Hand-over note after the visit to the plant-hire firm

They hire out machines for mowing road banks, dams and orchards, and want a radio-controlled mower, so that the operator stands off the slope. With their partner depots they would take 300 a year. Hirers are untrained, bump into kerbs and trees, and bring machines back caked in wet grass. Depots then use a pressure washer.

What it has to do:
- Work on slopes up to 40° in any direction, and change course there without tearing the turf.
- Cut at least 700 mm wide. The lowest cut must be 70 mm or less, with 50 mm of adjustment from the transmitter.
- Travel at 6 km/h or more on the level.
- Mow for two hours at full engine power on one filling.
- Fit a trailer bay 1.55 m square, just as it was left when switched off, and weigh no more than 360 kg ready to work.
- On the stop button or loss of radio, shut down and hold itself on the slope. Whatever cuts must stand still within 7 s.
- If it dies on a bank, the depot must be able to free it and tow it off without starting the engine.

What it must accept: their workshop stocks one petrol engine, a vertical-shaft V-twin of 603 cm³ and 11.2 kW at 3,600 rpm. It has an SAE J609 face with a 203.2 mm bolt circle and a 25.4 mm shaft. They also stock 16 x 6.50-8 lug-tyred wheels, 406 mm across, and want to keep both.

Repairs are done between two hires, so they ask for few different spares and for exchange of whole units.

Price: they will pay about what two good ride-on mowers cost. For us that means a works cost of no more than €11,000. How and where it is made is open.

## Design

**What 40° asks for**

I aim for a finished mass of 278 kg, but my running sum of the pieces stands near 320 kg, so I work the loads with 320. On 40° the pull down the slope is 320 × 9.81 × sin 40° = 2.0 kN. At a tyre radius of 203 mm that is 410 N·m over all wheels, before rolling resistance. The downhill wheels carry more, and I allow 180 N·m for one of them. The shock case is half the mower on one wheel: 1.57 kN upward, and as much sideways at the ground. For units bolted to the deck I take 5 g.

**Changing course without tearing turf**

Skid steering is the cheap answer. With wheels 950 mm apart each way, turning on the spot slides every tyre sideways: 1.0 × 3.14 kN × 0.475 m = 1.5 kN·m, all of it taken by the grass. So all four wheels steer, together and without end, and the body keeps its heading while the mower travels any way. Four identical legs also mean one exchange unit for the depot.

Endless steering rules out ordinary hoses to the wheels. Hub motors would need a swivel on each leg for two working lines, a brake line and a case drain. I put the hydraulic motors on the frame instead. Each drives a toothed belt, a shaft down through the steering tube, a 1:1 bevel pair and a chain to the axle. Nothing but steel crosses the joint. The price is that each full turn of a leg rolls its wheel by 12/42 of a turn.

**Footprint and blade**

A tyre sweeps about 208 mm round its steering axis. The bay would allow a wheelbase of 1,550 − 2 × 208 = 1,134 mm, but longer arms and beams eat into the little mass I have left. From below, the deck sets the limit: one 800 mm blade needs a deck whose flanks stand 430 mm out on the diagonals. Below (430 + 208) × √2 = 902 mm the tyres would hit it. I take 950, which leaves 34 mm. On a cross slope of 40° the centre of mass must then stay below 475 / tan 40° = 566 mm.

Two 370 mm blades would also cut 700 mm, but that is two spindles for a hirer to bend on a stump. The single blade turns at 3,600 × 100/160 = 2,250 rpm, 94 m/s at the tip.

**Engine on the moving deck**

With the engine on the frame, the blade belts would be pulled 50 mm out of line over centres of only 145 mm. So engine, tanks, pump and hood ride on the deck. It slides on four 25 mm stainless bars in acetal bushes, and stays take its push into the arms. Two self-locking actuators give 2 × 1,500 N against roughly 1.5 kN of weight. Only one lead and four hoses pass from deck to frame, in bows that allow the lift.

**Wheel drive**

Each 50 cm³ motor gives 45 N·m: 45 × 48/34 × 42/12 × 0.9 = 200 N·m at the wheel, against 180. The motors are in series, so a wheel that loses grip can't run away with the oil. At 91 rpm the mower does 7.0 km/h and the motors need 22.5 l/min. The 8 cm³ pump sweeps 8 × 3,600 × 90/100 = 25.9.

The spring-applied brakes sit in the motors, so they hold the mower through the belts. V-belts could slip, and toothed ones don't while they are kept tight. The pull is 45 / 0.0433 = 1,040 N on a 30 mm belt, still to be checked against its maker's rating.

**Steering**

One 400-link chain joins four 34-tooth sprockets and a 13-tooth pinion on a worm gearmotor. It gives 90 × 34/13 × 0.9 = 212 N·m. The upright shafts react with 410 / 3.5 = 117, and I estimate 78 for scrubbing. That makes 195, a thin margin. A quarter turn takes about 4 s. There is no angle sensor, and the operator steers by eye.

**Legs and frame**

In the shock case the steering tube sees 1,570 N × 523 mm = 821 N·m at its lower taper roller bearing. There it is 40 mm outside and 30 inside: 191 MPa, or 201 with full tanks, against a yield of about 275 for normalised C45 in the bar that its 104 mm flange needs. The shoulder's notch and fatigue have still to be worked out. The arms are 100 × 60 × 3 box in S355. Where the motor's slot opens both walls, side and upward loads give 1,179 N·m on 8,300 mm³, or 142 MPa, without counting the gusset below. Bevel heads and bearing housings are 6061 aluminium to save mass.

**Making 300 a year for €11,000**

The hood is 974 mm across its corner faces. An injection mould at an assumed €200,000, spread over three years, puts €222 on each. So hood and pods are vacuum-formed from ASA, which wants draft (3°) and open undersides. The fuel tank is rotation-moulded in HDPE. A lobe toward the engine brings it to 12 litres.

Sheet parts are laser-cut and folded or rolled, with no press tools. Their cut edges could cut a hand at washing or repair, so the drawings call for breaking them by 0.3 mm before coating, at some cost in labour. The model draws them sharp. Frame and deck are welded and powder-coated, and bearing seats in the arms are bored after welding. Shafts, hubs and pulleys are turned. Bumper hoops and guards are bent tube, zinc-plated because hirers will scrape them. Belts, chains, bearings, bevel gears, hydraulics, actuators and clutch are catalogue parts.

**Stopping and recovery**

The stop button and the receiver's fail-safe contact hold in a relay. When it drops, it earths the magneto, releases the clutch so that its brake stops the blade, and takes the current from the brake valve, so the springs hold the wheels. For a dead mower there are a bypass valve on the pump and a hand pump that lifts the brakes. Once they lift on 40°, 337 × 9.81 × sin 40° = 2.1 kN pulls the mower downhill, so a line has to hold it first. Any of the four arms may point uphill, and each has an eye at its end: a forked 8 mm plate in S355, welded into the box. The line goes down between pod and hoop, through the eye and out below it.

For a jerk I allow twice the pull, 4.2 kN, which the line must hold too. If it leads 30° up or down, the plate sees 4.2 × sin 30° × 90 mm = 189 N·m on 92 × 8² / 6 = 981 mm³, or 193 MPa. The two 25 mm welds at its sides, with a 3 mm throat, get most when the line leads up and the plate bears on its inner end: 2.1 kN × 115 mm / 12.5 mm = 19.3 kN, or 129 MPa. At the motor's slot the arm gets 2.1 kN × 325 mm = 683 N·m, less than in the shock case.

**Assembly and service**

Legs are built on the bench and go up into the frame's sleeves. The motors follow from below, the steering chain and belts from above. Then the deck is raised with engine and tanks on it, and pods, hood and lamp come last. Four screws and the stop button's plug free the hood. Holes in the corner pulleys let a key reach the clamping bushes that set the wheels parallel.

**Check against the brief**

- Cut: met. 800 mm wide, 60 to 110 mm high.
- Speed: met by calculation, 7.0 km/h on the level. Climbing 40° at that speed takes 4.1 kW at the wheels, so in heavy grass it will be slower.
- 40°: drive torque is 200 against 180 N·m, or 190 with full tanks, before rolling resistance: to be tested. That resistance must first be added to the sum, and a smaller motor pulley drawn if it eats the margin. The steering's margin, 212 against an estimated 195 N·m, or 205 with full tanks, is to be tested, but is too thin for an estimate: it calls for a stronger gearmotor. Also to be tested are tipping, turf damage, the engine's lubrication at that tilt, and grip, which needs a friction of tan 40° = 0.84. Wet grass usually gives less, so the mower may slide with its brakes on: spikes or a holding line for mowing aren't in the model yet, and the buyer must be asked. The height of the centre of mass, with the deck up, has yet to be set against the 566 mm.
- Bay: met. 1.37 m at the worst wheel angle, 1.24 m over the hoops.
- Mass: estimated at 337 kg against 360, of which petrol and oil are about 15. The pieces alone are well over my own aim of 278. To be weighed.
- Two hours: 11.2 kW at an assumed 0.35 kg/kWh burns 5.3 l/h, so 12 litres last 2.3 h. To be tested.
- Stop, holding on the slope and the 7 s: provided for, to be tested. The brakes hold the mower only where its tyres grip, as said under 40°.
- Towing without the engine: provided for with the bypass valve, the hand pump and an eye on each arm for the line that holds the mower first. To be tested. With a flat battery the worm locks the steering, and it has no hand drive in the model yet.
- Washing and knocks: sealed bearings, a gasketed control box, hoops and guards. To be tested. A post that hits a guard's bottom bar can open the joints at its lower bolts, and wing nuts could then work loose. So these bolts have lock nuts like the upper ones; the preload that keeps the joints shut without crushing the tube has to be worked out and tested.
- Stocked engine and wheels: met in fit, with the 203.2 mm bolt circle, 25.4 mm shaft and 406 mm tyres. Whether the engine may run at 40° is a question for its maker.
- Few spares: met in layout, with four identical legs, guards and wheel motors.
- Cost: not costed, so the €11,000 isn't shown; the parts list has to be priced before release. Formed covers, folded sheet and catalogue drives serve it.

Known weak spots: the control board's pins join its copper areas without thermal relief, which makes them hard to solder; the layout must get it. Guide posts and axles take more set-ups than they should, and need redrawing for fewer.

design.py (build123d, millimetres) builds the pieces and their assembly, and ends with product, the parts list, where each made piece names the folder of its shop programs. Part 1 of 5:

FILE: design.py
"""Four legs drive and steer without end. The deck carries engine, tanks and hood, and slides 50 mm up in the frame.
Front (-y): oil tank. Right: fuel tank. Left: silencer and lamp. Rear: battery and control box."""
import functools
import math

from build123d import *


# ---------------------------------------------------------------- layout
WHEELBASE = 950
STEER_R = WHEELBASE / math.sqrt(2)  # centre to each steering axis
CORNERS = (-45, 45, 135, 225)  # front right, rear right, rear left, front left
STEER_POSE = -45
LIFT = 50
CUT_HEIGHT, CUT_WIDTH = 60, 800

# ---------------------------------------------------------------- standard parts
CRANK_THREAD = 11.11  # 7/16-20 UNF, in the end of an SAE J609 1 inch shaft
PITCH = {3: 0.5, 4: 0.7, 5: 0.8, 6: 1, 8: 1.25, 10: 1.5, CRANK_THREAD: 1.27, 12: 1.75}
CORE = {3: 2.5, 4: 3.3, 5: 4.2, 6: 5, 8: 6.8, 10: 8.5, CRANK_THREAD: 9.9, 12: 10.2}
CLEAR = {3: 3.4, 4: 4.5, 5: 5.5, 6: 6.6, 8: 9, 10: 11, 12: 13.5}
HEXAGON = {5: (8, 3.5, 4.7), 6: (10, 4, 5.2), 8: (13, 5.3, 6.8), 10: (16, 6.4, 8.4), CRANK_THREAD: (15.9, 7.1, 9.5), 12: (18, 7.5, 10.8)}  # flats, head, nut
WASHER = {6: (18, 1.6), 8: (24, 2), 10: (34, 3), CRANK_THREAD: (35, 5)}  # large series: outside, thickness
THICK_WASHER = (25, 4)  # DIN 7349 M10
BOLT_NECK = 6  # the square of DIN 603 M10, which may be 0.6 longer
THIN_NUT = {8: 4, 10: 5}  # ISO 4035
RUBBER_WASHER_T = 1.5
CLINCH_HOLE = {5: 6.4, 6: 8.7}
END_WASHER = {6: (28, 4), 8: (32, 6)}  # on the ends of shafts
BEARINGS = {6003: (17, 35, 10), 6006: (30, 55, 13), 6203: (17, 40, 12), 6204: (20, 47, 14), 6205: (25, 52, 15), 6206: (30, 62, 16), 6903: (17, 30, 7)}
CONE_BORE, CUP_D, TAPER_W, CUP_W, RACE_D, RACE_ANGLE = 40, 68, 19, 14.5, 57, 14  # ISO 355 32008 X; the cup's race at its small end
SEAL_RING_T, LOCK_NUT, LOCK_PITCH = 0.3, (58, 50, 9), 1.5  # DIN 981 KM 8: outside, face, height
KEYS = {16: (5, 5, 3), 17: (5, 5, 3), 20: (6, 6, 3.5), 25: (8, 7, 4), 25.4: (6.35, 6.35, 3.6)}  # DIN 6885 and 1/4 inch: width, height, depth in the shaft
SHORT_KEY, LONG_KEY = 22, 32
K5, M7 = 0.01, 0.01  # bearing journals are so much over size, and seats so much under
CHAIN_PITCH, ROLLER_D, CHAIN_H, CHAIN_IN, CHAIN_OUT = 12.7, 8.5, 11.8, 7.8, 14.4  # ISO 606 08B-1
SEAT_R = ROLLER_D / 2 + 0.1
BELT_W, BELT_OVER, BELT_UNDER, GROOVE_UNDER, GROOVE_PITCH = 11, 2.8, 6.2, 11, 15  # ISO 4183 SPA, at and from the pitch line
SMALL_PD, SMALL_GROOVE_ANGLE, GROOVE_ANGLE = 118, 34, 38  # ISO 4183 SPA: a belt's flanks close up as it bends round a small pulley
TOOTH_PITCH, TOOTHED_W, CORD_RISE, BELT_BACK = 8, 30, 0.686, 1.5  # ISO 13050 H8M: pitch and width; the pitch line over a pulley's tips, and the belt's back over that
BELT_TOOTH, TOOTH_GAP, TOOTH_TIP_R = (3.4, 2.55), (3.6, 2.65), 1  # ISO 13050 H8M: height and radius of the belt's tooth, and of the gap in a pulley

# ---------------------------------------------------------------- wheel and leg (y: from the tyre's middle toward the case)
TYRE_R, TYRE_W, LUG_H, LUGS = 203, 165, 15, 18
RIM_SEAT_D, RIM_W, WHEEL_PCD = 203, 137, 95
HUB_FACE, HUB_T, HUB_SHOULDER = -6, 10, 12
HEAD_SIDE, HEAD_NOSE, HEAD_TOP, HEAD_BORE = 90, -52, 513, 67
HEAD_FLANGE, HEAD_BLEND, FLANGE_SCREW_AT, SCREW_RELIEF = 13, 10, 37, (15, 10)  # the relief round a screw's head: across, and along the screw
HEAD_PAD_W, HEAD_PAD_T, HEAD_PAD_BELOW = 104, 6, 51
HEAD_SPIGOT_D = 58
NIPPLE_AT = (4, 22)  # along the head, and above the cross shaft
CROSS_Z = HEAD_TOP - HEAD_SIDE / 2
DROP = CROSS_Z - TYRE_R  # cross shaft to axle
HEAD_SCREW_PCD, CAP_PCD, PLATE_SCREW_PCD, HOUSING_PCD, HOUSING_FLANGE = 82, 78, 79, 84, 12
PLATE_Y, PLATE_T, CASE_DEPTH, BAND_T, COVER_T = 97, 6, 30, 4, 1.5
CASE_R, CASE_FLANK_R, CASE_FLAT, BOSS_D, BOSS_THREAD = 100, 900, 4, 12, 14
CASE_Y, HEAD_FACE = PLATE_Y + PLATE_T, PLATE_Y - HEAD_PAD_T
BOSS_HEIGHTS, BOSS_ANGLE, CASE_SWEEP = (77, 247), -55, 19
BEVEL_M, BEVEL_Z, BEVEL_FACE, BEVEL_TOE, BEVEL_BACK, GEAR_BORE = 3, 20, 14, 22, 50, 20
PINION_Z, LEG_WHEEL_Z, WHEEL_T, PINION_T = 12, 42, 6, 7
CHAIN_RISE, SPACER_L = 16, 7  # the leg chain's middle over its plate
TENSIONER, TAKE_UP, TAKE_UP_ANGLE = (22, 158), (-30, 14), 80  # across and above the axle, with a new chain; the ends of its slot, and its slant
TENSIONER_FOOT_D, PIN_HEAD = 36, (24, 19, 5)  # the head of its pin: across, flats, and their height
GEAR_TUBE_D, BEARING_TUBE_D, SPACER_TUBE_BORE = 22, 20, 18

# ---------------------------------------------------------------- frame (x: outward along an arm)
ARM_Z, ARM_W, ARM_H, ARM_WALL, ARM_CORNER, ARM_FROM, ARM_TO = 525, 100, 60, 3, 4, 365, 725
ARM_TOP = ARM_Z + ARM_H
BEAM_Y, BEAM_W, BEAM_WALL = 315, 30, 2
SLEEVE_D, SLEEVE_Z, SLEEVE_L = 84, 523, 67
TUBE_L, TUBE_FLANGE_T, THREAD_RELIEF = 117, 8, (37.7, 3)  # the relief under the lock nut's thread: across, and wide
POST_R, POST_D, POST_Z, POST_L, BUSH_FLANGE = 408, 57, 367, 253, 4
BUSH_SCREW_D, BUSH_SCREW_L, BUSH_PILOT, BUSH_SCREW_IN = 4.2, 13, 3.2, 14
BUSH_PLAY = 0.6  # on the lift bar; pressing a bush in takes 0.1 of it, and 80 C another 0.16
GUSSET_Z, GUSSET_W, GUSSET_T, GUSSET_END = 455, 92, 3, 560
FRAME_PLATE_T = 8
FRAME_TOP = ARM_TOP + FRAME_PLATE_T
DRIVER_Z, STEER_WHEEL_Z, IDLER_Z, STEER_RISE = 13, 34, 15, 18  # teeth of the steering's pinion, wheels and idlers; its chain over the plates
CHAIN_RUN_Y, STEER_MOTOR_Y, STEER_GUIDE_X, STEER_SLIDE, STEER_SHAFT_D = 317, 240, 73, (-16, 8), 25
GUIDE_PILOT_D, GUIDE_FOOT_D = 15, 30
GEARMOTOR_D, GEARMOTOR_FLANGE, GEARMOTOR_THREAD = 96, 20, 17
CHAIN_JACK_Z, CHAIN_JACK_L, JACK_BOSS_D, JACK_BOSS_HOLE, JACK_BOSS_L = 569, 65, 17.8, 18, 31
MOTOR_R, MOTOR_Z, MOTOR_D, MOTOR_SLIDE = 490, 629, 63, (-14, 12)  # a motor slides inward to tighten its belt, and outward to fit it
MOUNT_T, MOUNT_FROM, MOUNT_TO, MOUNT_TAB, MOUNT_TAB_W = 4, -36, 48, 40, 44  # from the motor's axis
MOUNT_BOLT_Y, MOUNT_BOLT_PITCH = 56, 40  # a socket passes beside the pulley and its belt
CHEEK_Y, CHEEK_T, CHEEK_L, CHEEK_EDGE = 42, 6, 96, 65  # outer face and rim, from the arm's middle
JACK_Z, JACK_L, JACK_BAR_H, JACK_BAR_T = 611, 40, 24, 8
MOTOR_SCREWS = [(x, y) for x in (-11, 11) for y in (-24, 24)]
MOTOR_TEETH, CORNER_TEETH, BELT_TEETH = 34, 48, 87  # of the travel belt's two pulleys, and its own
TOOTH_FACE, PULLEY_FLANGE_T, FLANGE_RISE, FLANGE_FLARE = 32, 2, 3, 0.6  # between the flanges; the lower one's thickness, height over the pitch line, and lead-in
MOTOR_HOLES, CORNER_HOLES = (50, 18), (70, 30)  # six in each pulley: their circle, and their size
PULLEY_MID, PULLEY_W = 12, 18
PULLEY_Z = HEAD_TOP + TUBE_L + SPACER_L
HOOP_Z, HOOP_R, HOOP_CENTRE, HOOP_FROM, TUBE_D, TUBE_WALL = 556, 93, 732, 588, 20, 2
HOOP_BOLTS, HOOP_BRACKET_W, HOOP_BRACKET_T = [(607, -25), (607, 25)], 42, 6
CRUSH_D, CRUSH_WALL = 12, 1.5
TOW_EYE_X, TOW_EYE_FROM, TOW_EYE_R, TOW_EYE_T, TOW_HOLE = 803, 700, 28, 8, 24  # its hole lies under the gap between pod and hoop
STAY_POST_V, STAY_POST_D, STAY_POST_FLAT, STAY_LOW_Z, STAY_HIGH_Z = 90, 22, 9, 495, 545
STAY_SPAN, STAY_SKEW, STAY_D, STAY_WALL, STAY_PIN_L, STAY_BOSS_D = 575, -8, 16, 1.5, 10, 18
EYE_D, EYE_T, EYE_BALL_W, EYE_L, EYE_NECK = 28, 7, 9, 48, 30  # ISO 12240-4 E, M10; from its centre to the end of the shank, and to the lock nut
ACTUATOR_R, LUG_PIN, LUG_GAP, LUG_T, PIN_HOLE = 340, 22, 21, 3, 10.2

# ---------------------------------------------------------------- covers
SKIN, DRAFT = 3, 3
HOOD_Z, HOOD_CORNER, HOOD_CORNER_W, HOOD_WAIST, HOOD_EDGE_R = 545, 487, 196, 374, 10
HOOD_DOME = [(0, 885), (120, 878), (235, 861), (315, 839), (393, 805), (450, 768), (490, 735), (520, 704)]  # radius, height
VALLEY_RIM = [(0, 238), (65, 246), (130, 274), (200, 332), (250, 376), (310, 428)]  # along the side, out from the centre
VALLEY_FALL = [(-10, 26), (0, 0), (13, -27), (38, -60), (82, -101), (132, -136), (170, -158)]  # outward and down from the rim
SPIGOT_D, HOOD_HOLE_D = 12, 16
RECESS_Z, RECESS_W, WELL_FLOOR_R, WELL_EDGE_R, ARCH_ROOT_R = 760, 56, 10, 7, 6
ARCH_W, ARCH_TOP, ARCH_END = 168, 687, 493  # openings for the arms
SCALE_Z, TICK_L, TICK_W, TICK_DEPTH = 690, 20, 5, 1  # the cutting height is read against the pod's top
STOP_AT, STOP_Z, STOP_WELL_D, STOP_HOLE_D = (40, 172), 848, 72, 22.5  # IEC 60947 22 mm operator
POD_Z, POD_ROOT, POD_TIP, POD_ROOT_W, POD_TAPER, POD_NOSE_R, POD_EDGE_R = 542, 496, 791, 200, 4.5, 62, 13
POD_TOP = [(470, 743), (630, 699), (810, 692)]
POD_BAND_W, POD_BAND_TOP, POD_BAND_END, BAND_EDGE_R, BAND_ROOT_R, HOOP_NOTCH_Z = 215, 575, 722, 4.5, 3, 560
POD_SCREW, POD_BRACKET_T = (514, 702), 5
FLOOR_FROM, FLOOR_T, FLOOR_GAP = 586, 1.5, 4

# ---------------------------------------------------------------- deck, at its lowest
DECK_Z, DECK_T, FLANK_X, FLANK_R, FLANK_BEND = 240, 3, 220, 430, 12
APRON_TOP, APRON_LEAN, APRON_R = 482, 24, 600
RIB_X, RIB_Y, RIB_L, RIB_H, RIB_KNEE, RIB_END_H, RIB_T, LUG_RIB_V = 80, 95, 930, 40, 115, 10, 4, -22
DOUBLER_T, DOUBLER_HOLE, DOUBLER_CORNER = 6, 66, 20
SKIRT_DROP, FOOT_HOLE = 4, 13  # the skirt reaches below the blade; the lift bars are set parallel in their holes
GUARD_X, GUARD_Y, GUARD_LOW, GUARD_MID, GUARD_TOP, GUARD_BOW, GUARD_TOP_R, GUARD_LOW_R = 196, 530, 89, 218, 380, 28, 45, 30
LOWER_BOLT_Z, GUARD_HOLE, BRACKET_T = 140, 8.5, 4
UPPER_BOLT_Z = 180  # a second pair of bolts keeps a guard from turning on the first
BRACKET_BOLTS = [(448, 165), (484, 82)]
BAR_D, BRACE_T = 25, 12
OIL_W, OIL_FRONT, OIL_BACK, OIL_TOP, OIL_T, OIL_NECK_Y, NECK_HOLE = 404, 436, 298, 378, 2, 392, 32.4
OIL_STUBS, OIL_STUB_D, OIL_STUB_WALL = [(170, -372), (136, -330)], 12, 1  # suction and return
OIL_STUB_Z, OIL_STUB_TOP, OIL_STUB_R, OIL_STUB_OUT, SUCTION_Z = 290, 412, 24, 50, 252
SERVICE_PLUG_AT = (92, -378)
DRAIN_PLUG_AT = (-40, -340)
FILTER_AT = (232, -254)
FUEL_X, FUEL_Y, FUEL_SIZE, FUEL_WALL, FUEL_CORNER_R, FUEL_EDGE_R = 378, 10, (164, 410, 186), 4, 40, 32
FUEL_NECK, FUEL_NECK_D, FUEL_MOUTH, FUEL_BOSS_D, FUEL_BOSS_H = (44, -128), 52, 46, 68, 18
FUEL_OUTLET, FUEL_VENT = (-20, 88), (-20, 50)
LOBE_W, LOBE_OUT, LOBE_ROOT_R, LOBE_RIDGE, LOBE_SLOPE = 140, 100, 8, 16, 40  # the tank's lobe toward the engine, and how far out its roof begins to fall
PICKUP_D, PICKUP_BARB, WEIGHT_D, WEIGHT_L = 14, 0.7, 18, 26
STRAP_Y, STRAP_W, STRAP_T, RAIL_T, RAIL_H = (-68, 128), 25, 0.8, 6, 18
PAD_SIZE, PAD_H, STOP_SIZE = (70, 25, 6), 4, (50, 20, 4)  # a foam pad, free and squeezed; the lugs at the ends of tank and battery
ENGINE_Y, ENGINE_Z, ENGINE_PCD, PUMP_X, PUMP_BOLTS = -145, 400, 203.2, 217, 106.4  # SAE J609 and SAE A faces
STAND_W, STAND_L, STAND_T, STAND_FOOT, STAND_FRONT_T = 300, 240, 4, 42, 1.5
STAND_BOLTS = [(-174, -96), (-174, 40), (174, -96), (174, 96)]
BELT_WINDOW, IDLER_NOTCH, LEAD_HOLE = (124, 52, 16), (65, 70), (45, -62)  # wide, deep, and into the top; from y, and high; y and z
PUMP_SLIDE, PUMP_BRACKET_W, PUMP_BRACKET_H, PUMP_LUG_X, PULL_Z = (-10, 12), 148, 60, 283, 12
PACKING_T, PACKING_SIZE, PUMP_PILOT = 3, (96, 132), (82.55, 6.35)  # the pilot of SAE A: across, and long
PUMP_GUARD_Z, PUMP_GUARD_SCREWS = -66, [(182, -1), (182, 1), (258, 1)]  # along the bracket, and which side
BELT_GUARD, BELT_GUARD_TOP, BELT_GUARD_T, BELT_GUARD_FEET = (-204, 146, -78, 116), 324, 2, (-172, 100)  # left, right, front and rear
TORQUE_POST_X, TORQUE_PIN_D, TAB_HOLE = -130, 12, 18
ENGINE_PD, PUMP_PD, PULLEY_DROP, BLADE_BELT_Z, CLUTCH_PD, BLADE_PD = 90, 100, 10, 276, 100, 160  # BLADE_BELT_Z: the lower of the two
BELT_IDLER, BELT_IDLER_PD, TENSIONER_ARM, TENSIONER_ANGLE, TENSIONER_CASE_D = (-141, -8), 80, 90, 80, 58
COOLER_SIZE, COOLER_Z, COOLER_FEET = (180, 170, 32), 330, [(x, y) for x in (-102, 102) for y in (-50, 50)]  # over the engine's mounting face
SPINDLE_HOUSING_L, SPINDLE_PCD, SPINDLE_FLANGE, HOLDER_T = 115, 104, 16, 14
BLADE_W, BLADE_T, BLADE_BOLT_X, BLADE_EDGE_L, BLADE_BEVEL, WING_ANGLE = 70, 5, 38, 150, 25, 25
SILENCER_AT, SILENCER_D, SILENCER_L, EXHAUST_AT = (-372, 0, 362), 130, 300, (-250, 60, 435)
SHIELD_GAP, SHIELD_T = 12, 1.5
MAST_FOOT, MAST_TOP, MAST_D, MAST_KNEES, MAST_BEND_R = (-398, 190), (-450, 225, 830), 12, (500, 600), 40
MAST_BRACE_Z = 462
BATTERY_AT, BATTERY_SIZE, BATTERY_PLAY, BATTERY_STRAP_W, BATTERY_STRAP_T = (114, 306), (181, 77, 167), 1, 30, 3
BOX_AT, BOX_SIZE, BOX_T, GASKET_T = (-112, 292), (210, 160, 70), 2, 6
BOARD_SIZE, BOARD_T, BOARD_RISE = (180, 116), 1.6, 10
BOARD_Y, TERMINAL_Y = 12, -43
BOARD_HOLES = [(x, y) for x in (-85, 0, 85) for y in (-53, 53)]
BOX_SCREWS = [(-70, -66), (70, -66)]
RECEIVER_AT, HORN_AT, BREAKER_AT = (-80, 415), (86, 425), (168, 400)

UP = (Align.CENTER, Align.CENTER, Align.MIN)
DOWN = (Align.CENTER, Align.CENTER, Align.MAX)


# ================================================================ sketches that many pieces share
def sin(angle):
    return math.sin(math.radians(angle))


def cos(angle):
    return math.cos(math.radians(angle))


def tan(angle):
    return math.tan(math.radians(angle))


def polar(r, angle):
    return r * cos(angle), r * sin(angle)


def circle_of(pcd, count, start=0):
    return [polar(pcd / 2, start + 360 * k / count) for k in range(count)]


def mirrored(half):
    """The whole of an outline whose half with x > 0 is given."""
    return [*half, *((-p[0], *p[1:]) for p in reversed(half))]


def bent_path(points, radii, closed=False):
    """Lines through the points, each corner rounded to its radius."""
    points, runs = [Vector(p) for p in points], []
    for k, (p, r) in enumerate(zip(points, radii)):
        if not r:
            runs.append((p, None, p))
            continue
        a, b = (points[k - 1] - p).normalized(), (points[(k + 1) % len(points)] - p).normalized()
        half = a.get_angle(b) / 2
        runs.append((p + a * (r / tan(half)), p + (a + b).normalized() * (r / sin(half) - r), p + b * (r / tan(half))))
    edges = []
    for k, (start, middle, end) in enumerate(runs):
        if middle is not None:
            edges.append(Edge.make_three_point_arc(start, middle, end))
        after = runs[(k + 1) % len(runs)][0]
        if (closed or k < len(runs) - 1) and (after - end).length > 1e-6:
            edges.append(Edge.make_line(end, after))
    return Wire(edges)


def outline(points, plane=Plane.XY):
    """A face through (x, y) or (x, y, corner radius)."""
    area = sum(a[0] * b[1] - a[1] * b[0] for a, b in zip(points, [*points[1:], points[0]]))
    points = list(points) if area > 0 else list(reversed(points))
    return plane * Face(bent_path([p[:2] for p in points], [p[2] if len(p) > 2 else 0 for p in points], closed=True))


def strip(points, t, radius, plane=Plane.XY):
    """The section of a bent sheet: one face runs through the points and the metal lies to its left. radius: inside the bends."""
    ways = [(Vector(b[:2]) - Vector(a[:2])).normalized() for a, b in zip(points, points[1:])]
    near, far = [], []
    for p, a, b in zip(points, [ways[0], *ways], [*ways, ways[-1]]):
        turn, r = a.cross(b).Z, p[2] if len(p) > 2 else radius
        q = Vector(p[:2]) + Vector(-a.Y - b.Y, a.X + b.X) * (t / (1 + a.dot(b)))
        radii = (0, 0) if abs(turn) < 1e-9 else (r + t, r) if turn > 0 else (r, r + t)
        near.append((*p[:2], radii[0]))
        far.append((q.X, q.Y, radii[1]))
    return outline(near + far[::-1], plane)


def corners_of(profile):
    """(r, z) corners of a turned profile, which lists (diameter, z) or (diameter, z, chamfer)."""
    points, out = [Vector(p[0] / 2, p[1]) for p in profile], []
    for k, (p, row) in enumerate(zip(points, profile)):
        sides = (points[k - 1], points[(k + 1) % len(points)])
        out += [p + (q - p).normalized() * row[2] for q in sides] if len(row) > 2 else [p]
    return [(p.X, p.Y) for p in out]


def half_section(profile):
    return outline(corners_of(profile), Plane.XZ)


def spans_of(wheels, grow=0):
    """From each wheel (x, y, r) to the next, anticlockwise: the way that r points, and the two ends. A wheel with negative r lies outside the loop."""
    spans = []
    for (x0, y0, r0, *_), (x1, y1, r1, *_) in zip(wheels, [*wheels[1:], wheels[0]]):
        way = math.degrees(math.atan2(y1 - y0, x1 - x0) - math.acos((r0 - r1) / math.hypot(x1 - x0, y1 - y0)))
        spans.append((way, Vector(x0, y0) + Vector(polar(r0 + grow, way)), Vector(x1, y1) + Vector(polar(r1 + grow, way))))
    return spans


def wrapped(wheels, grow=0):
    """The closed line round the wheels."""
    spans, edges = spans_of(wheels, grow), []
    for k, (x, y, r, *_) in enumerate(wheels):
        (came, _, start), (goes, end, ahead) = spans[k - 1], spans[k]
        sweep_angle = (goes - came) % 360 if r > 0 else -((came - goes) % 360)
        edges += [Edge.make_three_point_arc(start, Vector(x, y) + Vector(polar(r + grow, came + sweep_angle / 2)), end), Edge.make_line(end, ahead)]
    return Wire(edges)


def drill_depth(d, depth):
    return depth + 4 * PITCH[d]


@functools.cache
def tapped(d, depth):
    """A blind thread down from z = 0, with its core hole and the drill's point."""
    deep = drill_depth(d, depth)
    return Solid.revolve(half_section([(0, 0), (d, 0), (d, -depth), (CORE[d], -depth), (CORE[d], -deep), (0, -deep - 0.3 * CORE[d])]), 360, Axis.Z)


def facing(point, normal):
    return Plane(point, z_dir=normal).location


def key_seat(d, length, z):
    """The keyseat in a shaft along z, on its +x side."""
    width, _, depth = KEYS[d]
    with BuildPart(mode=Mode.PRIVATE) as seat:
        with BuildSketch(Plane.YZ.offset(d / 2 - depth)):
            with Locations((0, z)):
                SlotOverall(length, width, rotation=90)
        extrude(amount=depth + 1)
    return seat.part


def keyway_to(d):
    return d / 2 - KEYS[d][2] + KEYS[d][1] + 0.3


def keyway(d, twin=False):
    """The keyway through a hub along z, on its +x side; a twin has a second one opposite."""
    back = keyway_to(d) if twin else 0
    return Solid.make_box(keyway_to(d) + back, KEYS[d][0] + 0.02, 400, Plane((-back, -KEYS[d][0] / 2 - 0.01, -200)))


def fitted_key(d, length, z):
    """The key that a bought shaft comes with."""
    return Pos(d / 2 - KEYS[d][2], 0, z) * make_key(d, length)


def pitch_r(teeth):
    return CHAIN_PITCH / 2 / sin(180 / teeth)


def sprocket_outline(teeth):
    """ISO 606 teeth: a seat for each roller, and flanks struck from the next seat."""
    r, seat, step, edges = pitch_r(teeth), SEAT_R, 360 / teeth, []
    here, ahead = Vector(r, 0), Vector(polar(r, step))
    foot = here + (ahead - here).normalized() * seat
    flank = [ahead + (foot - ahead).rotate(Axis.Z, a) for a in (0, 12, 24)]
    other = [Vector(p.X, -p.Y) for p in flank]
    for k in range(teeth):
        gap = [Edge.make_three_point_arc(*other[::-1]), Edge.make_three_point_arc(other[0], (r - seat, 0), flank[0]), Edge.make_three_point_arc(*flank),
               Edge.make_three_point_arc(flank[2], polar(flank[2].length, step / 2), other[2].rotate(Axis.Z, step))]
        edges += [e.rotate(Axis.Z, k * step) for e in gap]
    return Face(Wire(edges))


def tip_d(teeth):
    return 2 * max(Vector(v).length for v in sprocket_outline(teeth).vertices())


# ================================================================ standard parts
def shank(d, length):
    return half_section([(0, 0), (d, 0), (d, -length, 0.6), (0, -length)])


def hexagon(flats, z=0):
    return outline(circle_of(flats / cos(30), 6), Plane.XY.offset(z))


@functools.cache
def make_bolt(d, length):
    flats, head, _ = HEXAGON[d]
    with BuildPart() as bolt:
        extrude(hexagon(flats), head)
        revolve(half_section([(0, 0), (flats * 1.16, 0), (flats * 1.16, head, flats * 0.08), (0, head)]), Axis.Z, mode=Mode.INTERSECT)
        revolve(shank(d, length), Axis.Z)
    return bolt.part


@functools.cache
def make_button_screw(d, length):
    across, high, key = {3: (5.7, 1.65, 2), 4: (7.6, 2.2, 2.5), 5: (9.5, 2.75, 3), 6: (10.5, 3.3, 4), 8: (14, 4.4, 5)}[d]
    with BuildPart() as screw:
        revolve(outline([(0, 0), (across / 2, 0), (across / 2, high * 0.45, high * 0.4), (key * 0.65, high), (0, high)], Plane.XZ), Axis.Z)
        revolve(shank(d, length), Axis.Z)
        extrude(hexagon(key, high), -0.6 * high, mode=Mode.SUBTRACT)
    return screw.part


@functools.cache
def make_cap_screw(d, length):
    across, key = {5: (8.5, 4), 6: (10, 5), 8: (13, 6), 10: (16, 8)}[d]
    with BuildPart() as screw:
        revolve(half_section([(0, 0), (across, 0), (across, d, 0.6), (0, d)]), Axis.Z)
        revolve(shank(d, length), Axis.Z)
        extrude(hexagon(key, d), -0.55 * d, mode=Mode.SUBTRACT)
    return screw.part


SINK_D = 17.9  # head of ISO 10642 M8


def make_sunk_screw(length):
    with BuildPart() as screw:
        revolve(half_section([(0, 0), (SINK_D, 0), (8, 4 - SINK_D / 2), (8, -length, 0.7), (0, -length)]), Axis.Z)
        extrude(hexagon(5), -3.5, mode=Mode.SUBTRACT)
    return screw.part


def make_tapping_screw():
    with BuildPart() as screw:
        revolve(outline([(0, 0), (4, 0), (4, 2, 1.6), (2, 3.1), (0, 3.1)], Plane.XZ), Axis.Z)
        revolve(shank(BUSH_SCREW_D, BUSH_SCREW_L), Axis.Z)
        with Locations((0, 0, 3.1), Pos(0, 0, 3.1) * Rot(0, 0, 90)):
            Box(4.4, 0.9, 2, align=DOWN, mode=Mode.SUBTRACT)
    return screw.part


def make_set_screw(d, length):
    with BuildPart() as screw:
        revolve(shank(d, length), Axis.Z)
        extrude(hexagon(d / 2), -3, mode=Mode.SUBTRACT)
    return screw.part


def make_shoulder_screw():
    with BuildPart() as screw:
        revolve(half_section([(0, -11), (8, -11, 0.6), (8, 0), (9.95, 0), (9.95, STAY_PIN_L), (16, STAY_PIN_L), (16, STAY_PIN_L + 7, 0.8), (0, STAY_PIN_L + 7)]), Axis.Z)
        extrude(hexagon(5, STAY_PIN_L + 7), -4, mode=Mode.SUBTRACT)
    return screw.part


@functools.cache
def make_nut(d, insert=True):
    flats, _, high = HEXAGON[d]
    with BuildPart() as nut:
        extrude(hexagon(flats), high)
        if insert:
            revolve(half_section([(0, high), (0.94 * flats, high), (0.8 * flats, high + 0.3 * d), (0, high + 0.3 * d)]), Axis.Z)
        Hole(d / 2)
    return nut.part


@functools.cache
def make_thin_nut(d):
    with BuildPart() as nut:
        extrude(hexagon(HEXAGON[d][0]), THIN_NUT[d])
        Hole(d / 2)
    return nut.part


def make_carriage_bolt(length):
    """DIN 603 M10: its square neck runs in a slot and needs no spanner."""
    with BuildPart() as bolt:
        revolve(outline([(0, 0), (12, 0), (12, 1), (6, 5, 14), (0, 5)], Plane.XZ), Axis.Z)
        Box(10.4, 10.4, BOLT_NECK, align=DOWN)
        revolve(shank(10, length), Axis.Z)
    return bolt.part


def make_grease_nipple():
    """DIN 71412 A, M6."""
    with BuildPart() as nipple:
        extrude(hexagon(7), 3)
        revolve(half_section([(0, 3), (5, 3), (4.4, 6), (6.5, 8), (4, 10.5), (0, 10.5)]), Axis.Z)
        revolve(shank(6, 5.5), Axis.Z)
    return nipple.part


@functools.cache
def make_washer(d):
    with BuildPart() as washer:
        Cylinder(WASHER[d][0] / 2, WASHER[d][1], align=UP)
        Hole(d / 2 + 0.2)
    return washer.part


def make_thick_washer():
    with BuildPart() as washer:
        Cylinder(THICK_WASHER[0] / 2, THICK_WASHER[1], align=UP)
        Hole(10.5 / 2)
    return washer.part


def make_rubber_washer(d):
    with BuildPart() as washer:
        Cylinder(d + 1, RUBBER_WASHER_T, align=UP)
        Hole(d / 2)
    return washer.part


@functools.cache
def make_ring(number, outer):
    bore, outside, width = BEARINGS[number]
    split_d = bore + 0.32 * (outside - bore)
    a, b = (split_d + 0.3, outside) if outer else (bore, split_d)
    with BuildPart() as ring:
        revolve(half_section([(a, 0, 0.3), (b, 0, 0.3), (b, width, 0.3), (a, width, 0.3)]), Axis.Z)
    return ring.part


def race_d(z):
    """Of the taper bearing, whose cone stands on its large end at z = 0."""
    return RACE_D + 2 * (TAPER_W - z) * tan(RACE_ANGLE)


CUP_FRONT = TAPER_W - CUP_W


def make_cup():
    return ring([(race_d(CUP_FRONT), CUP_FRONT), (CUP_D, CUP_FRONT, 0.3), (CUP_D, TAPER_W, 0.8), (RACE_D, TAPER_W)])


def make_cone():
    """Drawn in one with its rollers and cage."""
    rollers = [(race_d(z) - 0.1, z) for z in (CUP_FRONT + 0.5, TAPER_W - 2)]
    return ring([(CONE_BORE, 0, 0.3), (53, 0), (53, 2.5), (60, 2.5), *rollers, (47, TAPER_W - 2), (47, TAPER_W), (CONE_BORE, TAPER_W, 0.3)])


def make_seal_ring():
    """Clamped behind a cone; its lip runs on the face of the cup, and keeps the grease in."""
    t, lip = SEAL_RING_T, CUP_D - 2
    return ring([(CONE_BORE, -t), (57, -t), (lip + t, 2), (lip + t, CUP_FRONT - 0.05), (lip - t, CUP_FRONT - 0.05), (lip - t, 2 + t / 2), (57 - t, 0), (CONE_BORE, 0)])


def make_lock_nut():
    outside, face, high = LOCK_NUT
    with BuildPart() as nut:
        revolve(half_section([(CONE_BORE, 0), (face, 0), (outside, 2.3), (outside, high, 0.5), (CONE_BORE, high)]), Axis.Z)
        with PolarLocations(outside / 2, 4):
            Box(5, 6, high, align=UP, mode=Mode.SUBTRACT)
    return nut.part


@functools.cache
def make_key(d, length):
    with BuildPart() as key:
        with BuildSketch(Plane.YZ):
            SlotOverall(length, KEYS[d][0], rotation=90)
        extrude(amount=KEYS[d][1])
    return key.part


def groove_half(pd, under):
    """Half the width of an SPA groove, so far under its pitch line."""
    return BELT_W / 2 - under * tan((SMALL_GROOVE_ANGLE if pd <= SMALL_PD else GROOVE_ANGLE) / 2)


def make_belt(wheels):
    path = wrapped(wheels)
    top, foot = (min(groove_half(2 * r, under) for _, _, r in wheels) for under in (-BELT_OVER, BELT_UNDER))
    start, way = path @ 0, path % 0
    across = Plane(start, x_dir=(way.Y, -way.X, 0), z_dir=-way)
    with BuildPart() as belt:
        sweep(outline([(BELT_OVER, -top), (BELT_OVER, top), (-BELT_UNDER, foot), (-BELT_UNDER, -foot)], across), path)
    return belt.part


def toothed_r(teeth):
    """The pitch radius of a toothed belt's pulley."""
    return teeth * TOOTH_PITCH / (2 * math.pi)


def toothed_centres(belt, small, large):
    """How far apart a belt holds its two pulleys; each is given by its teeth."""
    runs, step = TOOTH_PITCH * (belt - (small + large) / 2), toothed_r(large) - toothed_r(small)
    return (runs + math.sqrt(runs**2 - 8 * step**2)) / 4


def make_travel_belt():
    """A toothed belt, which also carries the motor's brake to the wheel. x counts along the arm."""
    wheels, (high, r) = [(MOTOR_AT, 0, toothed_r(MOTOR_TEETH)), (STEER_R, 0, toothed_r(CORNER_TEETH))], BELT_TOOTH
    cord = wrapped(wheels)
    first = cord.param_at_point((STEER_R + toothed_r(CORNER_TEETH), 0))
    steps = [(first + k / BELT_TEETH) % 1 for k in range(BELT_TEETH)]
    with BuildPart() as belt:
        with BuildSketch():
            add(Face(wrapped(wheels, BELT_BACK), [wrapped(wheels, -CORD_RISE)]))
            with Locations([cord @ t + (cord % t).rotate(Axis.Z, 90) * (CORD_RISE + high - r) for t in steps]):
                Circle(r)
        extrude(amount=TOOTHED_W / 2, both=True)
    return belt.part


def sprocket(x, y, teeth, turn=0, side=1):
    """A wheel of a chain, with the seats of its rollers."""
    return x, y, side * pitch_r(teeth), [Vector(x, y) + Vector(p) for p in circle_of(2 * pitch_r(teeth), teeth, turn)]


def rollers_of(wheels):
    """The rollers lie in the seats of the wheels that have them, and are evenly spaced in between."""
    path, seated = wrapped(wheels), []
    for wheel in wheels:
        seated += [path.param_at_point(p) for p in (wheel[3] if len(wheel) > 3 else []) if path.distance_to(p) < 1e-4]
    seated, rollers = sorted(seated), []
    for a, b in zip(seated, [*seated[1:], seated[0] + 1]):
        links = round((b - a) * path.length / CHAIN_PITCH)
        rollers += [path @ ((a + (b - a) * k / links) % 1) for k in range(links)]
    return rollers


def turn_by(rollers, at):
    """An idler stands as the chain's rollers turn it."""
    spoke = min(rollers, key=lambda roller: round((roller - at).length, 2)) - at
    return math.degrees(math.atan2(spoke.Y, spoke.X))


def make_chain(wheels):
    """The side plates are drawn as two bands."""
    band = Face(wrapped(wheels, CHAIN_H / 2), [wrapped(wheels, -CHAIN_H / 2)])
    with BuildPart() as chain:
        for side in (1, -1):
            extrude(Pos(0, 0, side * CHAIN_IN / 2) * band, (CHAIN_OUT - CHAIN_IN) / 2, dir=(0, 0, side))
        with Locations(rollers_of(wheels)):
            Cylinder(ROLLER_D / 2, CHAIN_IN)
    return chain.part


# ================================================================ hood and pods
def moved_in(points, inset):
    """Points of a curve that falls to the right, moved square to it into the material below."""
    curve = Edge.make_spline([Vector(p) for p in points], parameters=list(range(len(points))))
    ways = [curve.tangent_at(Vector(p)) for p in points]
    return [(p[0] + inset * w.Y, p[1] - inset * w.X) for p, w in zip(points, ways)]


def dome_curve(inset=0):
    points = [(0, HOOD_DOME[0][1] - inset), *moved_in(HOOD_DOME, inset)[1:]]
    return Edge.make_spline([Vector(r, 0, z) for r, z in points], tangents=[(1, 0, 0), (1, 0, -1.1)])


def hood_plan(z, inset):
    """Four corner faces on the axes, and a hollow arc between each pair."""
    inset += (z - HOOD_Z) * tan(DRAFT)
    corner, half = HOOD_CORNER - inset, HOOD_CORNER_W / 2 - 0.55 * inset
    quarter = [Edge.make_line((corner, -half, z), (corner, half, z)), Edge.make_three_point_arc((corner, half, z), (*polar(HOOD_WAIST - inset, 45), z), (half, corner, z))]
    return Wire([e.rotate(Axis.Z, 90 * k) for k in range(4) for e in quarter])


def valley(inset):
    """The scoop between two ribs: one falling section, carried along the arch of the rim."""
    dome = [dome_curve() @ (k / 500) for k in range(501)]
    rim = [Vector(x, y, min(dome, key=lambda p: abs(p.X - math.hypot(x, y))).Z) for x, y in [*((-x, y) for x, y in VALLEY_RIM[:0:-1]), *VALLEY_RIM]]
    arch, fall = Edge.make_spline(rim), Edge.make_spline([Vector(0, *p) for p in VALLEY_FALL])
    sections = []
    for p in rim:
        drops = [Vector(0, *q) for q in VALLEY_FALL]
        points = [p + q - arch.tangent_at(p).cross(fall.tangent_at(q)).normalized() * inset for q in drops]
        box = [points[-1], Vector(p.X, 700, points[-1].Z), Vector(p.X, 700, 950), Vector(p.X, points[0].Y, 950), points[0]]
        sections.append(Wire([Edge.make_spline(points, parameters=list(range(len(points)))), *(Edge.make_line(a, b) for a, b in zip(box, box[1:]))]))
    return Solid.make_loft(sections)


def wells(inset):
    """The hollows for the four screws and the stop button."""
    w, r = RECESS_W / 2 + 0.87 * inset, STOP_WELL_D / 2 + 0.77 * inset
    section = [(0, 0), (w, 0, WELL_FLOOR_R + inset), (w + 12, 90), (0, 90)]
    with BuildPart(mode=Mode.PRIVATE) as recess:
        revolve(outline(section, Plane.YZ), Axis.Z, 180)
        extrude(outline(mirrored(section[1:3]), Plane.YZ), 110)
    well = Solid.revolve(outline([(0, 0), (r, 0, WELL_FLOOR_R + inset), (r + 12, 45), (0, 45)], Plane.XZ), 360, Axis.Z)
    return [*(Rot(0, 0, 90 * k) * Pos(POST_R, 0, RECESS_Z - inset) * recess.part for k in range(4)), Rot(0, 0, -45) * Pos(*STOP_AT, STOP_Z - inset) * well]


@functools.cache
def hood_body(inset=0, foot=HOOD_Z, reach=ARCH_END):
    """The hood as a solid, ribs along x and y; with an inset, the room inside it."""
    dome, top = dome_curve(inset), HOOD_DOME[0][1] + 20
    rim = [dome @ 1, Vector((dome @ 1).X, 0, foot - 10), Vector(0, 0, foot - 10), dome @ 0]
    half, lean = ARCH_W / 2 - inset, tan(DRAFT)
    arch = mirrored([(half + (HOOD_Z - foot) * lean, foot), (half - (ARCH_TOP - inset - HOOD_Z) * lean, ARCH_TOP - inset, 15 - inset)])
    scoop = valley(inset)
    with BuildPart() as body:
        loft([Face(hood_plan(z, inset)) for z in (foot, top)], ruled=True)
        revolve(Face(Wire([dome, *(Edge.make_line(a, b) for a, b in zip(rim, rim[1:]))])).rotate(Axis.Z, 225), Axis.Z, mode=Mode.INTERSECT)
        add([scoop.rotate(Axis.Z, 45 + 90 * k) for k in range(4)], mode=Mode.SUBTRACT)
        fillet([e for e in body.edges() if (e @ 0.5).Z > foot + 1 and e.bounding_box().max.Z < top - 30], HOOD_EDGE_R - inset)
        add(wells(inset), mode=Mode.SUBTRACT)
        fillet([e for face in body.faces() for wire in face.inner_wires() for e in wire.edges()], WELL_EDGE_R - inset)
        extrude([outline(arch, Plane.YZ.offset(440)).rotate(Axis.Z, 90 * k) for k in range(4)], 80)
        roots = [e for e in body.edges() if foot + 1 < (e @ 0.5).Z < ARCH_TOP + 1 and all(440 < max(abs(p.X), abs(p.Y)) < 500 and min(abs(p.X), abs(p.Y)) < half + 1.5 for p in (e @ 0, e @ 1))]
        fillet(roots, ARCH_ROOT_R + inset)
        Box(2 * reach, 2 * reach, 2 * top, mode=Mode.INTERSECT)
    return body.part


HOOD_SCREWS = circle_of(2 * POST_R, 4)
STOP_HOLE = Vector(STOP_AT).rotate(Axis.Z, -45) + Vector(0, 0, STOP_Z)


SCALE_TICKS = (-LIFT / 2, 0, LIFT / 2)


def scale_planes():
    """Beside two opposite corners, on both flanks: z points out of the hood, and x away from the corner."""
    flank = hood_plan(SCALE_Z, 0).edges().filter_by(GeomType.CIRCLE).sort_by(Axis((0, 0, 0), (1, 1, 0)))[-1]
    p = max(flank @ 0.045, flank @ 0.955, key=lambda p: p.X)
    n = (flank.arc_center - p).normalized()
    return [Plane((a * p.X, b * p.Y, p.Z), x_dir=(-a * n.Y, b * n.X, 0), z_dir=(a * n.X, b * n.Y, tan(DRAFT))) for a in (1, -1) for b in (1, -1)]


def make_hood():
    with BuildPart() as hood:
        add(hood_body())
        add(hood_body(SKIN, HOOD_Z - 20, ARCH_END + 20), mode=Mode.SUBTRACT)
        with Locations([(x, y, RECESS_Z) for x, y in HOOD_SCREWS]):
            Cylinder(HOOD_HOLE_D / 2, 20, mode=Mode.SUBTRACT)
        with Locations(STOP_HOLE):
            Cylinder(STOP_HOLE_D / 2, 20, mode=Mode.SUBTRACT)
        with BuildSketch(*scale_planes()):
            with Locations([(0, y) for y in SCALE_TICKS]):
                SlotOverall(TICK_L, TICK_W)
            with Locations(((TICK_L - TICK_W) / 2, 0)):
                SlotCenterToCenter(LIFT, TICK_W, rotation=90)
        extrude(amount=TICK_DEPTH, both=True, mode=Mode.SUBTRACT)
    return hood.part


def pod_half_width(x, z):
    return POD_ROOT_W / 2 - (x - POD_ROOT) * tan(POD_TAPER) - (z - POD_Z) * tan(DRAFT)


@functools.cache
def pod_body(inset=0, foot=POD_Z):
    """A pod as a solid, running on past its open root; with an inset, the room inside it."""
    root, lean, plans = POD_TOP[0][0] + 5 - inset, tan(DRAFT), []
    for z in (foot, 760):
        shrink = inset + (z - POD_Z) * lean
        tip = POD_TIP - shrink
        half = [(root, pod_half_width(root, z) - inset), (tip, pod_half_width(tip, z) - inset, POD_NOSE_R - shrink)]
        plans.append(outline([*half, *((p[0], -p[1], *p[2:]) for p in half[::-1])], Plane.XY.offset(z)))
    top = [Vector(x, 0, z - inset) for x, z in POD_TOP]
    sky = [top[2], Vector(top[2].X, 0, 800), Vector(top[0].X, 0, 800), top[0]]
    band = mirrored([(POD_BAND_W / 2 - inset + (POD_Z - foot) * lean, foot), (POD_BAND_W / 2 - inset - (POD_BAND_TOP - POD_Z) * lean, POD_BAND_TOP - inset)])
    with BuildPart(mode=Mode.PRIVATE) as ledge:
        extrude(outline(band, Plane.YZ.offset(root)), POD_BAND_END - inset - root)
        fillet([e for e in ledge.edges() if (e @ 0.5).X > root + 1 and (e @ 0.5).Z > foot + 1], BAND_EDGE_R - inset)
    with BuildPart() as body:
        loft(plans, ruled=True)
        extrude(Face(Wire([Edge.make_three_point_arc(*top), *(Edge.make_line(a, b) for a, b in zip(sky, sky[1:]))])), 150, both=True, mode=Mode.SUBTRACT)
        fillet([e for e in body.edges() if e.bounding_box().min.Z > 650 and e.bounding_box().max.X > root + 1], POD_EDGE_R - inset)
        add(ledge.part)
        fillet([e for e in body.edges() if (p := e @ 0.5).X > root + 1 and foot + 1 < p.Z < POD_BAND_TOP + 1 and p.X < POD_BAND_END + 1
                and abs(abs(p.Y) + inset - pod_half_width(p.X, p.Z)) < 0.05], BAND_ROOT_R + inset)
    return body.part


def pod_screw(side):
    """On the pod's outer face, pointing out of it."""
    return facing((POD_SCREW[0], side * pod_half_width(*POD_SCREW), POD_SCREW[1]), (tan(POD_TAPER), side, tan(DRAFT)))


HOOP_NOTCH_W, HOOP_NOTCH_X = TUBE_D + 1.6, POD_BAND_END - 7
STAY_NOTCH, STAY_NOTCH_D, STAY_NOTCH_DEPTH = Plane((POD_ROOT + 14, -POD_BAND_W / 2, POD_Z - 4), z_dir=(0, -1, 0)), 50, 8


def make_pod():
    with BuildPart() as pod:
        add(pod_body())
        add(pod_body(SKIN, POD_Z - 20), mode=Mode.SUBTRACT)
        split(bisect_by=Plane.YZ.offset(POD_ROOT))
        with Locations(STAY_NOTCH):
            Cylinder(STAY_NOTCH_D / 2, STAY_NOTCH_DEPTH, align=DOWN, mode=Mode.SUBTRACT)
        with BuildSketch(Plane.YZ.offset(HOOP_NOTCH_X)):
            with Locations((-HOOP_R, POD_Z), (HOOP_R, POD_Z)):
                SlotCenterToCenter(2 * (HOOP_NOTCH_Z - POD_Z), HOOP_NOTCH_W, rotation=90)
        extrude(amount=POD_TIP - HOOP_NOTCH_X, mode=Mode.SUBTRACT)
        with Locations(pod_screw(-1), pod_screw(1)):
            Cylinder(CLEAR[5] / 2, 12, mode=Mode.SUBTRACT)
    return pod.part


# ================================================================ wheel (axis along z, the leg on the +z side)
WHEEL_BOLTS = circle_of(WHEEL_PCD, 3, 30)


def both_sides(side):
    return outline([*side, *((p[0], -p[1], *p[2:]) for p in reversed(side))], Plane.XZ)

def make_tyre():
    seat, bead, half, crown = RIM_SEAT_D / 2, RIM_W / 2, TYRE_W / 2, TYRE_R - LUG_H
    lug = [(-9, -4), (9, -8), (36, 28), (66, half + 4), (44, half + 4), (20, 32)]
    pair = [outline([(y, side * z) for y, z in lug], Plane.YZ.offset(seat + 20)) for side in (1, -1)]
    with BuildPart() as tyre:
        extrude([pair[k % 2].rotate(Axis.Z, 180 * k / LUGS) for k in range(2 * LUGS)], 90)
        revolve(both_sides([(seat + 34, half - 14), (seat + 52, half), (TYRE_R - 12, half, 9), (TYRE_R, 22, 90)]), Axis.Z, mode=Mode.INTERSECT)
        revolve(both_sides([(seat, bead), (seat + 14, bead), (seat + 42, half - 2, 40), (crown - 10, half - 7, 20), (crown, 20, 80)]), Axis.Z)
        revolve(both_sides([(seat - 1, bead - 10), (seat + 42, half - 11, 30), (crown - 18, half - 15, 14), (crown - 9, 20, 70)]), Axis.Z, mode=Mode.SUBTRACT)
    return tyre.part


def make_rim():
    seat, bead = RIM_SEAT_D / 2, RIM_W / 2
    side = [(seat + 13, bead + 9), (seat + 13, bead, 3), (seat, bead, 1), (seat, 44, 3), (seat - 15, 30, 4)]
    with BuildPart() as rim:
        revolve(strip([*side, *((p[0], -p[1], *p[2:]) for p in side[::-1])][::-1], 2.5, 3, Plane.XZ), Axis.Z)
        revolve(strip([(26, HUB_FACE), (64, HUB_FACE), (76, HUB_FACE - 12), (seat - 16, HUB_FACE - 12)][::-1], 4, 4, Plane.XZ), Axis.Z)
        with Locations(WHEEL_BOLTS):
            Hole(CLEAR[10] / 2)
        with Locations(facing((*polar(seat - 9, 330), -38), (*polar(-1, 330), -1.3))):
            Cylinder(4, 30, align=UP)  # valve
    return rim.part


HUB_END = -26
HUB = [(25, HUB_END, 0.5), (51.8, HUB_END, 1), (51.8, HUB_FACE), (120, HUB_FACE, 1), (120, HUB_FACE + HUB_T, 1), (48, HUB_FACE + HUB_T), (48, HUB_SHOULDER, 1), (25, HUB_SHOULDER, 0.5)]


def make_hub():
    with BuildPart() as hub:
        revolve(half_section(HUB), Axis.Z)
        add(keyway(25, True), mode=Mode.SUBTRACT)
        with Locations(WHEEL_BOLTS):
            Hole(10 / 2)
    return hub.part


# ================================================================ leg
# The wheel drive reverses at every pass, and so each of its hubs has two keys, opposite each other.
HUB_Y, LEG_HUB_L, LEG_HUB_NOSE, PINION_L = CASE_Y + 1, 21, 16, 25.5  # the nose of the sprocket's hub reaches back through the plate
AXLE_SEAT = HUB_Y - LEG_HUB_NOSE - SPACER_L
INNER_6006, OUTER_6205 = HUB_SHOULDER + 2, AXLE_SEAT - BEARINGS[6205][2]
AXLE = [(0, HUB_END + 1), (24.98, HUB_END + 1, 1), (24.98, HUB_SHOULDER), (30 + K5, HUB_SHOULDER, 0.5), (30 + K5, OUTER_6205, 0.5), (25 + K5, OUTER_6205),
        (25 + K5, AXLE_SEAT), (24.98, AXLE_SEAT + 2), (24.98, HUB_Y + LEG_HUB_L - 1, 0.5), (0, HUB_Y + LEG_HUB_L - 1)]
AXLE_KEYS, END_THREAD = (-7, HUB_Y + 2), {6: 16, 8: 19, 10: 22, CRANK_THREAD: 28, 12: 26}


def shaft(profile, keys, ends, twin=False):
    """A turned shaft with keyseats (d, length, z) and end threads (d, +1 or -1)."""
    with BuildPart() as part:
        revolve(half_section(profile), Axis.Z)
        for key in keys:
            with PolarLocations(0, 2 if twin else 1):
                add(key_seat(*key), mode=Mode.SUBTRACT)
        for d, way in ends:
            with Locations(facing((0, 0, profile[-1 if way > 0 else 0][1]), (0, 0, way))):
                add(tapped(d, END_THREAD[d]), mode=Mode.SUBTRACT)
    return part.part


def ring(profile, keyed=None, twin=False):
    """A turned piece, with the keyway for a shaft of that size."""
    with BuildPart() as part:
        revolve(half_section(profile), Axis.Z)
        if keyed:
            add(keyway(keyed, twin), mode=Mode.SUBTRACT)
    return part.part


def make_axle():
    return shaft(AXLE, [(25, LONG_KEY, z) for z in AXLE_KEYS], [(8, 1), (8, -1)], twin=True)


AXLE_HOUSING = [(55 - M7, INNER_6006, 0.5), (68, INNER_6006, 1), (68, PLATE_Y - HOUSING_FLANGE), (104, PLATE_Y - HOUSING_FLANGE, 1), (104, PLATE_Y, 0.5), (52 - M7, PLATE_Y, 0.5), (52 - M7, OUTER_6205),
                (46, OUTER_6205), (46, INNER_6006 + BEARINGS[6006][2]), (55 - M7, INNER_6006 + BEARINGS[6006][2])]
HOUSING_SCREWS = circle_of(HOUSING_PCD, 4, 45)


def make_axle_housing():
    with BuildPart() as housing:
        revolve(half_section(AXLE_HOUSING), Axis.Z)
        with Locations([(x, y, PLATE_Y) for x, y in HOUSING_SCREWS]):
            Cylinder(8 / 2, HOUSING_FLANGE, align=DOWN, mode=Mode.SUBTRACT)
    return housing.part


AXLE_SPACER = [(25.1, 0, 0.3), (32, 0, 0.3), (32, SPACER_L, 0.3), (25.1, SPACER_L, 0.3)]
SHAFT_SPACER = [(17.1, 0, 0.3), (21, 0, 0.3), (21, SPACER_L, 0.3), (17.1, SPACER_L, 0.3)]
BEARING_SPACER = [(46, AXLE_SEAT, 0.3), (51.9, AXLE_SEAT, 0.3), (51.9, PLATE_Y, 0.3), (46, PLATE_Y, 0.3)]


def make_end_washer(d):
    with BuildPart() as washer:
        Cylinder(END_WASHER[d][0] / 2, END_WASHER[d][1], align=UP)
        Hole(CLEAR[d] / 2)
    return washer.part


def make_sunk_washer():
    with BuildPart() as washer:
        Cylinder(END_WASHER[8][0] / 2, END_WASHER[8][1], align=DOWN)
        CounterSinkHole(CLEAR[8] / 2, SINK_D / 2, counter_sink_angle=90)
    return washer.part


def make_axle_spacer():
    return ring(AXLE_SPACER)


def make_shaft_spacer():
    return ring(SHAFT_SPACER)


def make_bearing_spacer():
    return ring(BEARING_SPACER)


WHEEL_SEAT = CHAIN_RISE - 1 - WHEEL_T / 2  # a plate wheel's underside, from the foot of its hub
LEG_SPIGOT_D, STEER_SPIGOT_D = 52, 72  # a plate wheel is centred on its hub's spigot, and lies on the shoulder behind it
LEG_HUB = [(25, -LEG_HUB_NOSE, 0.5), (40, -LEG_HUB_NOSE, 0.5), (40, 0), (58, 0, 1), (58, WHEEL_SEAT), (LEG_SPIGOT_D, WHEEL_SEAT), (LEG_SPIGOT_D, LEG_HUB_L, 0.5), (25, LEG_HUB_L, 0.5)]
BUSH_BORE, BUSH_OD, BUSH_L, BUSH_SCREWS = 37.97, 50, 24, circle_of(50, 2)
LOCK_NUT_Z = SLEEVE_Z + SLEEVE_L + SEAL_RING_T
BUSH_Z = LOCK_NUT_Z + LOCK_NUT[2]
STEER_HUB_Z, STEER_WHEEL_SEAT = BUSH_Z + 1, FRAME_TOP + STEER_RISE - WHEEL_T / 2
STEER_HUB = [(BUSH_OD, 0, 0.5), (78, 0, 1), (78, STEER_WHEEL_SEAT - STEER_HUB_Z), (STEER_SPIGOT_D, STEER_WHEEL_SEAT - STEER_HUB_Z), (STEER_SPIGOT_D, BUSH_L - 2, 0.5), (BUSH_OD, BUSH_L - 2, 0.5)]


def make_leg_sprocket_hub():
    return ring(LEG_HUB, 25, twin=True)


def make_steering_hub():
    return ring(STEER_HUB)


def plate_wheel(teeth, hub_d, windows, window_d):
    with BuildPart() as wheel:
        extrude(sprocket_outline(teeth), WHEEL_T, dir=(0, 0, 1))
        Hole(hub_d / 2 + 0.1)
        with Locations(windows):
            Hole(window_d / 2)
    return wheel.part


def make_leg_sprocket():
    return plate_wheel(LEG_WHEEL_Z, LEG_SPIGOT_D, circle_of(110, 8), 30)


def make_steering_sprocket():
    return plate_wheel(STEER_WHEEL_Z, STEER_SPIGOT_D, circle_of(100, 12), 14)


def pinion_rim(teeth, length):
    across = math.floor(2 * tip_d(teeth)) / 2
    return [(across, length - PINION_T), (across, length)]


DRIVER_L, STEER_PINION_Z = 36, FRAME_PLATE_T + STEER_RISE - PINION_T / 2  # the steering's pinion has its teeth at the foot, and its hub above the chain
LEG_PINION = [(GEAR_BORE, 0, 0.5), (28, 0), (28, 1), (34, 1, 0.5), (34, PINION_L - PINION_T), *pinion_rim(PINION_Z, PINION_L), (GEAR_BORE, PINION_L, 0.5)]
STEERING_PINION = [(STEER_SHAFT_D, 0, 0.5), (39, 0, 0.5), (39, DRIVER_L - PINION_T), *pinion_rim(DRIVER_Z, DRIVER_L), (STEER_SHAFT_D, DRIVER_L, 0.5)]


def pinion(profile, teeth, twin):
    with BuildPart() as part:
        revolve(half_section(profile), Axis.Z)
        extrude(sprocket_outline(teeth), profile[-1][1], dir=(0, 0, 1), mode=Mode.INTERSECT)
        add(keyway(profile[0][0], twin), mode=Mode.SUBTRACT)
    return part.part


def make_leg_pinion():
    return pinion(LEG_PINION, PINION_Z, twin=True)


def make_steering_pinion():
    return pinion(STEERING_PINION, DRIVER_Z, twin=False)


def make_clamping_bush():
    """Two slit taper rings and their two screws, as sold. It stands on the bearings' lock nut, and keeps that from backing off."""
    with BuildPart() as bush:
        revolve(half_section([(BUSH_BORE, 0), (46, 0), (46, 1), (BUSH_OD, 1), (BUSH_OD, BUSH_L - 1), (61, BUSH_L - 1), (61, BUSH_L + 4, 0.5), (BUSH_BORE, BUSH_L + 4)]), Axis.Z)
        with Locations((0, 26, 0)):
            Box(1.5, 16, BUSH_L + 4, align=UP, mode=Mode.SUBTRACT)
        with Locations([(x, y, BUSH_L + 4) for x, y in BUSH_SCREWS]):
            Cylinder(4.5, 5, align=UP)
        extrude([Pos(p) * hexagon(4, BUSH_L + 9) for p in BUSH_SCREWS], -3, mode=Mode.SUBTRACT)
    return bush.part


def make_bevel_gear():
    """A stock mitre gear, the apex of its cone at the origin."""
    r = BEVEL_M * BEVEL_Z / 2
    cone, small = r * math.sqrt(2), 1 - BEVEL_FACE / (r * math.sqrt(2))
    tip = (r + BEVEL_M * cos(45), r - BEVEL_M * cos(45))
    involute = lambda a: math.tan(a) - a
    flank = []
    for height in (-1.25, -0.8, -0.3, 0.3, 1.2):
        at = cone + height * BEVEL_M
        half = (math.pi * BEVEL_M / 4 + 0.12) / cone - involute(math.radians(20)) + involute(math.acos(min(1, cone * cos(20) / at)))
        out, down, turn = at * cos(45), 2 * r - at * cos(45), half * math.sqrt(2)
        flank.append(Vector(out * math.cos(turn), out * math.sin(turn), down))
    across = [*flank, *(Vector(p.X, -p.Y, p.Z) for p in reversed(flank))]
    gap = Solid.make_loft([Wire.make_polygon([p * (f * r * 2 / (p.X + p.Z)) for p in across]) for f in (small - 0.05, 1.05)], True)
    with BuildPart() as gear:
        revolve(outline([(GEAR_BORE / 2, BEVEL_TOE), (2 * r * small - BEVEL_TOE, BEVEL_TOE), (tip[0] * small, tip[1] * small), tip, (r - 5, r + 5), (17, r + 5), (17, BEVEL_BACK),
                         (GEAR_BORE / 2, BEVEL_BACK)], Plane.XZ), Axis.Z)
        add([gap.rotate(Axis.Z, 360 * k / BEVEL_Z) for k in range(BEVEL_Z)], mode=Mode.SUBTRACT)
        add(keyway(GEAR_BORE, True), mode=Mode.SUBTRACT)
    return gear.part


CAP_SEAT, OUTER_6204 = HEAD_NOSE + 7, PLATE_Y - BEARINGS[6204][2]
CAP_SPIGOT = CAP_SEAT + BEARINGS[6003][2]
BEVEL_KEY, GEAR_SEAT_D = BEVEL_BACK - 13.5, GEAR_BORE - 0.02
CROSS_SHAFT = [(0, CAP_SEAT), (17 + K5, CAP_SEAT, 0.5), (17 + K5, CAP_SPIGOT), (17.6, CAP_SPIGOT + 2), (17.6, BEVEL_TOE + 1), (GEAR_SEAT_D, BEVEL_TOE + 1, 0.4), (GEAR_SEAT_D, BEVEL_BACK),
               (25, BEVEL_BACK, 0.5), (25, OUTER_6204, 0.5), (20 + K5, OUTER_6204), (20 + K5, PLATE_Y - 1), (GEAR_SEAT_D, PLATE_Y), (GEAR_SEAT_D, PLATE_Y + PINION_L - 1, 0.5), (0, PLATE_Y + PINION_L - 1)]
CROSS_KEYS = (BEVEL_KEY, PLATE_Y + 12)
TWIN = [PULLEY_MID, PULLEY_MID + GROOVE_PITCH]
PULLEY_L = TWIN[1] + PULLEY_W / 2
SHAFT_TOP = PULLEY_Z - CROSS_Z + PULLEY_L - 1
PAIR_FOOT, PAIR_L = 8, 2 * BEARINGS[6903][2]  # from the steering tube's flange: two bearings behind the bevel gear, and two under the pulley
PAIR_TOP, TOP_SEAT, COLLAR_TOP = PAIR_FOOT + PAIR_L, TUBE_L - PAIR_L, HEAD_SIDE / 2 + PAIR_FOOT
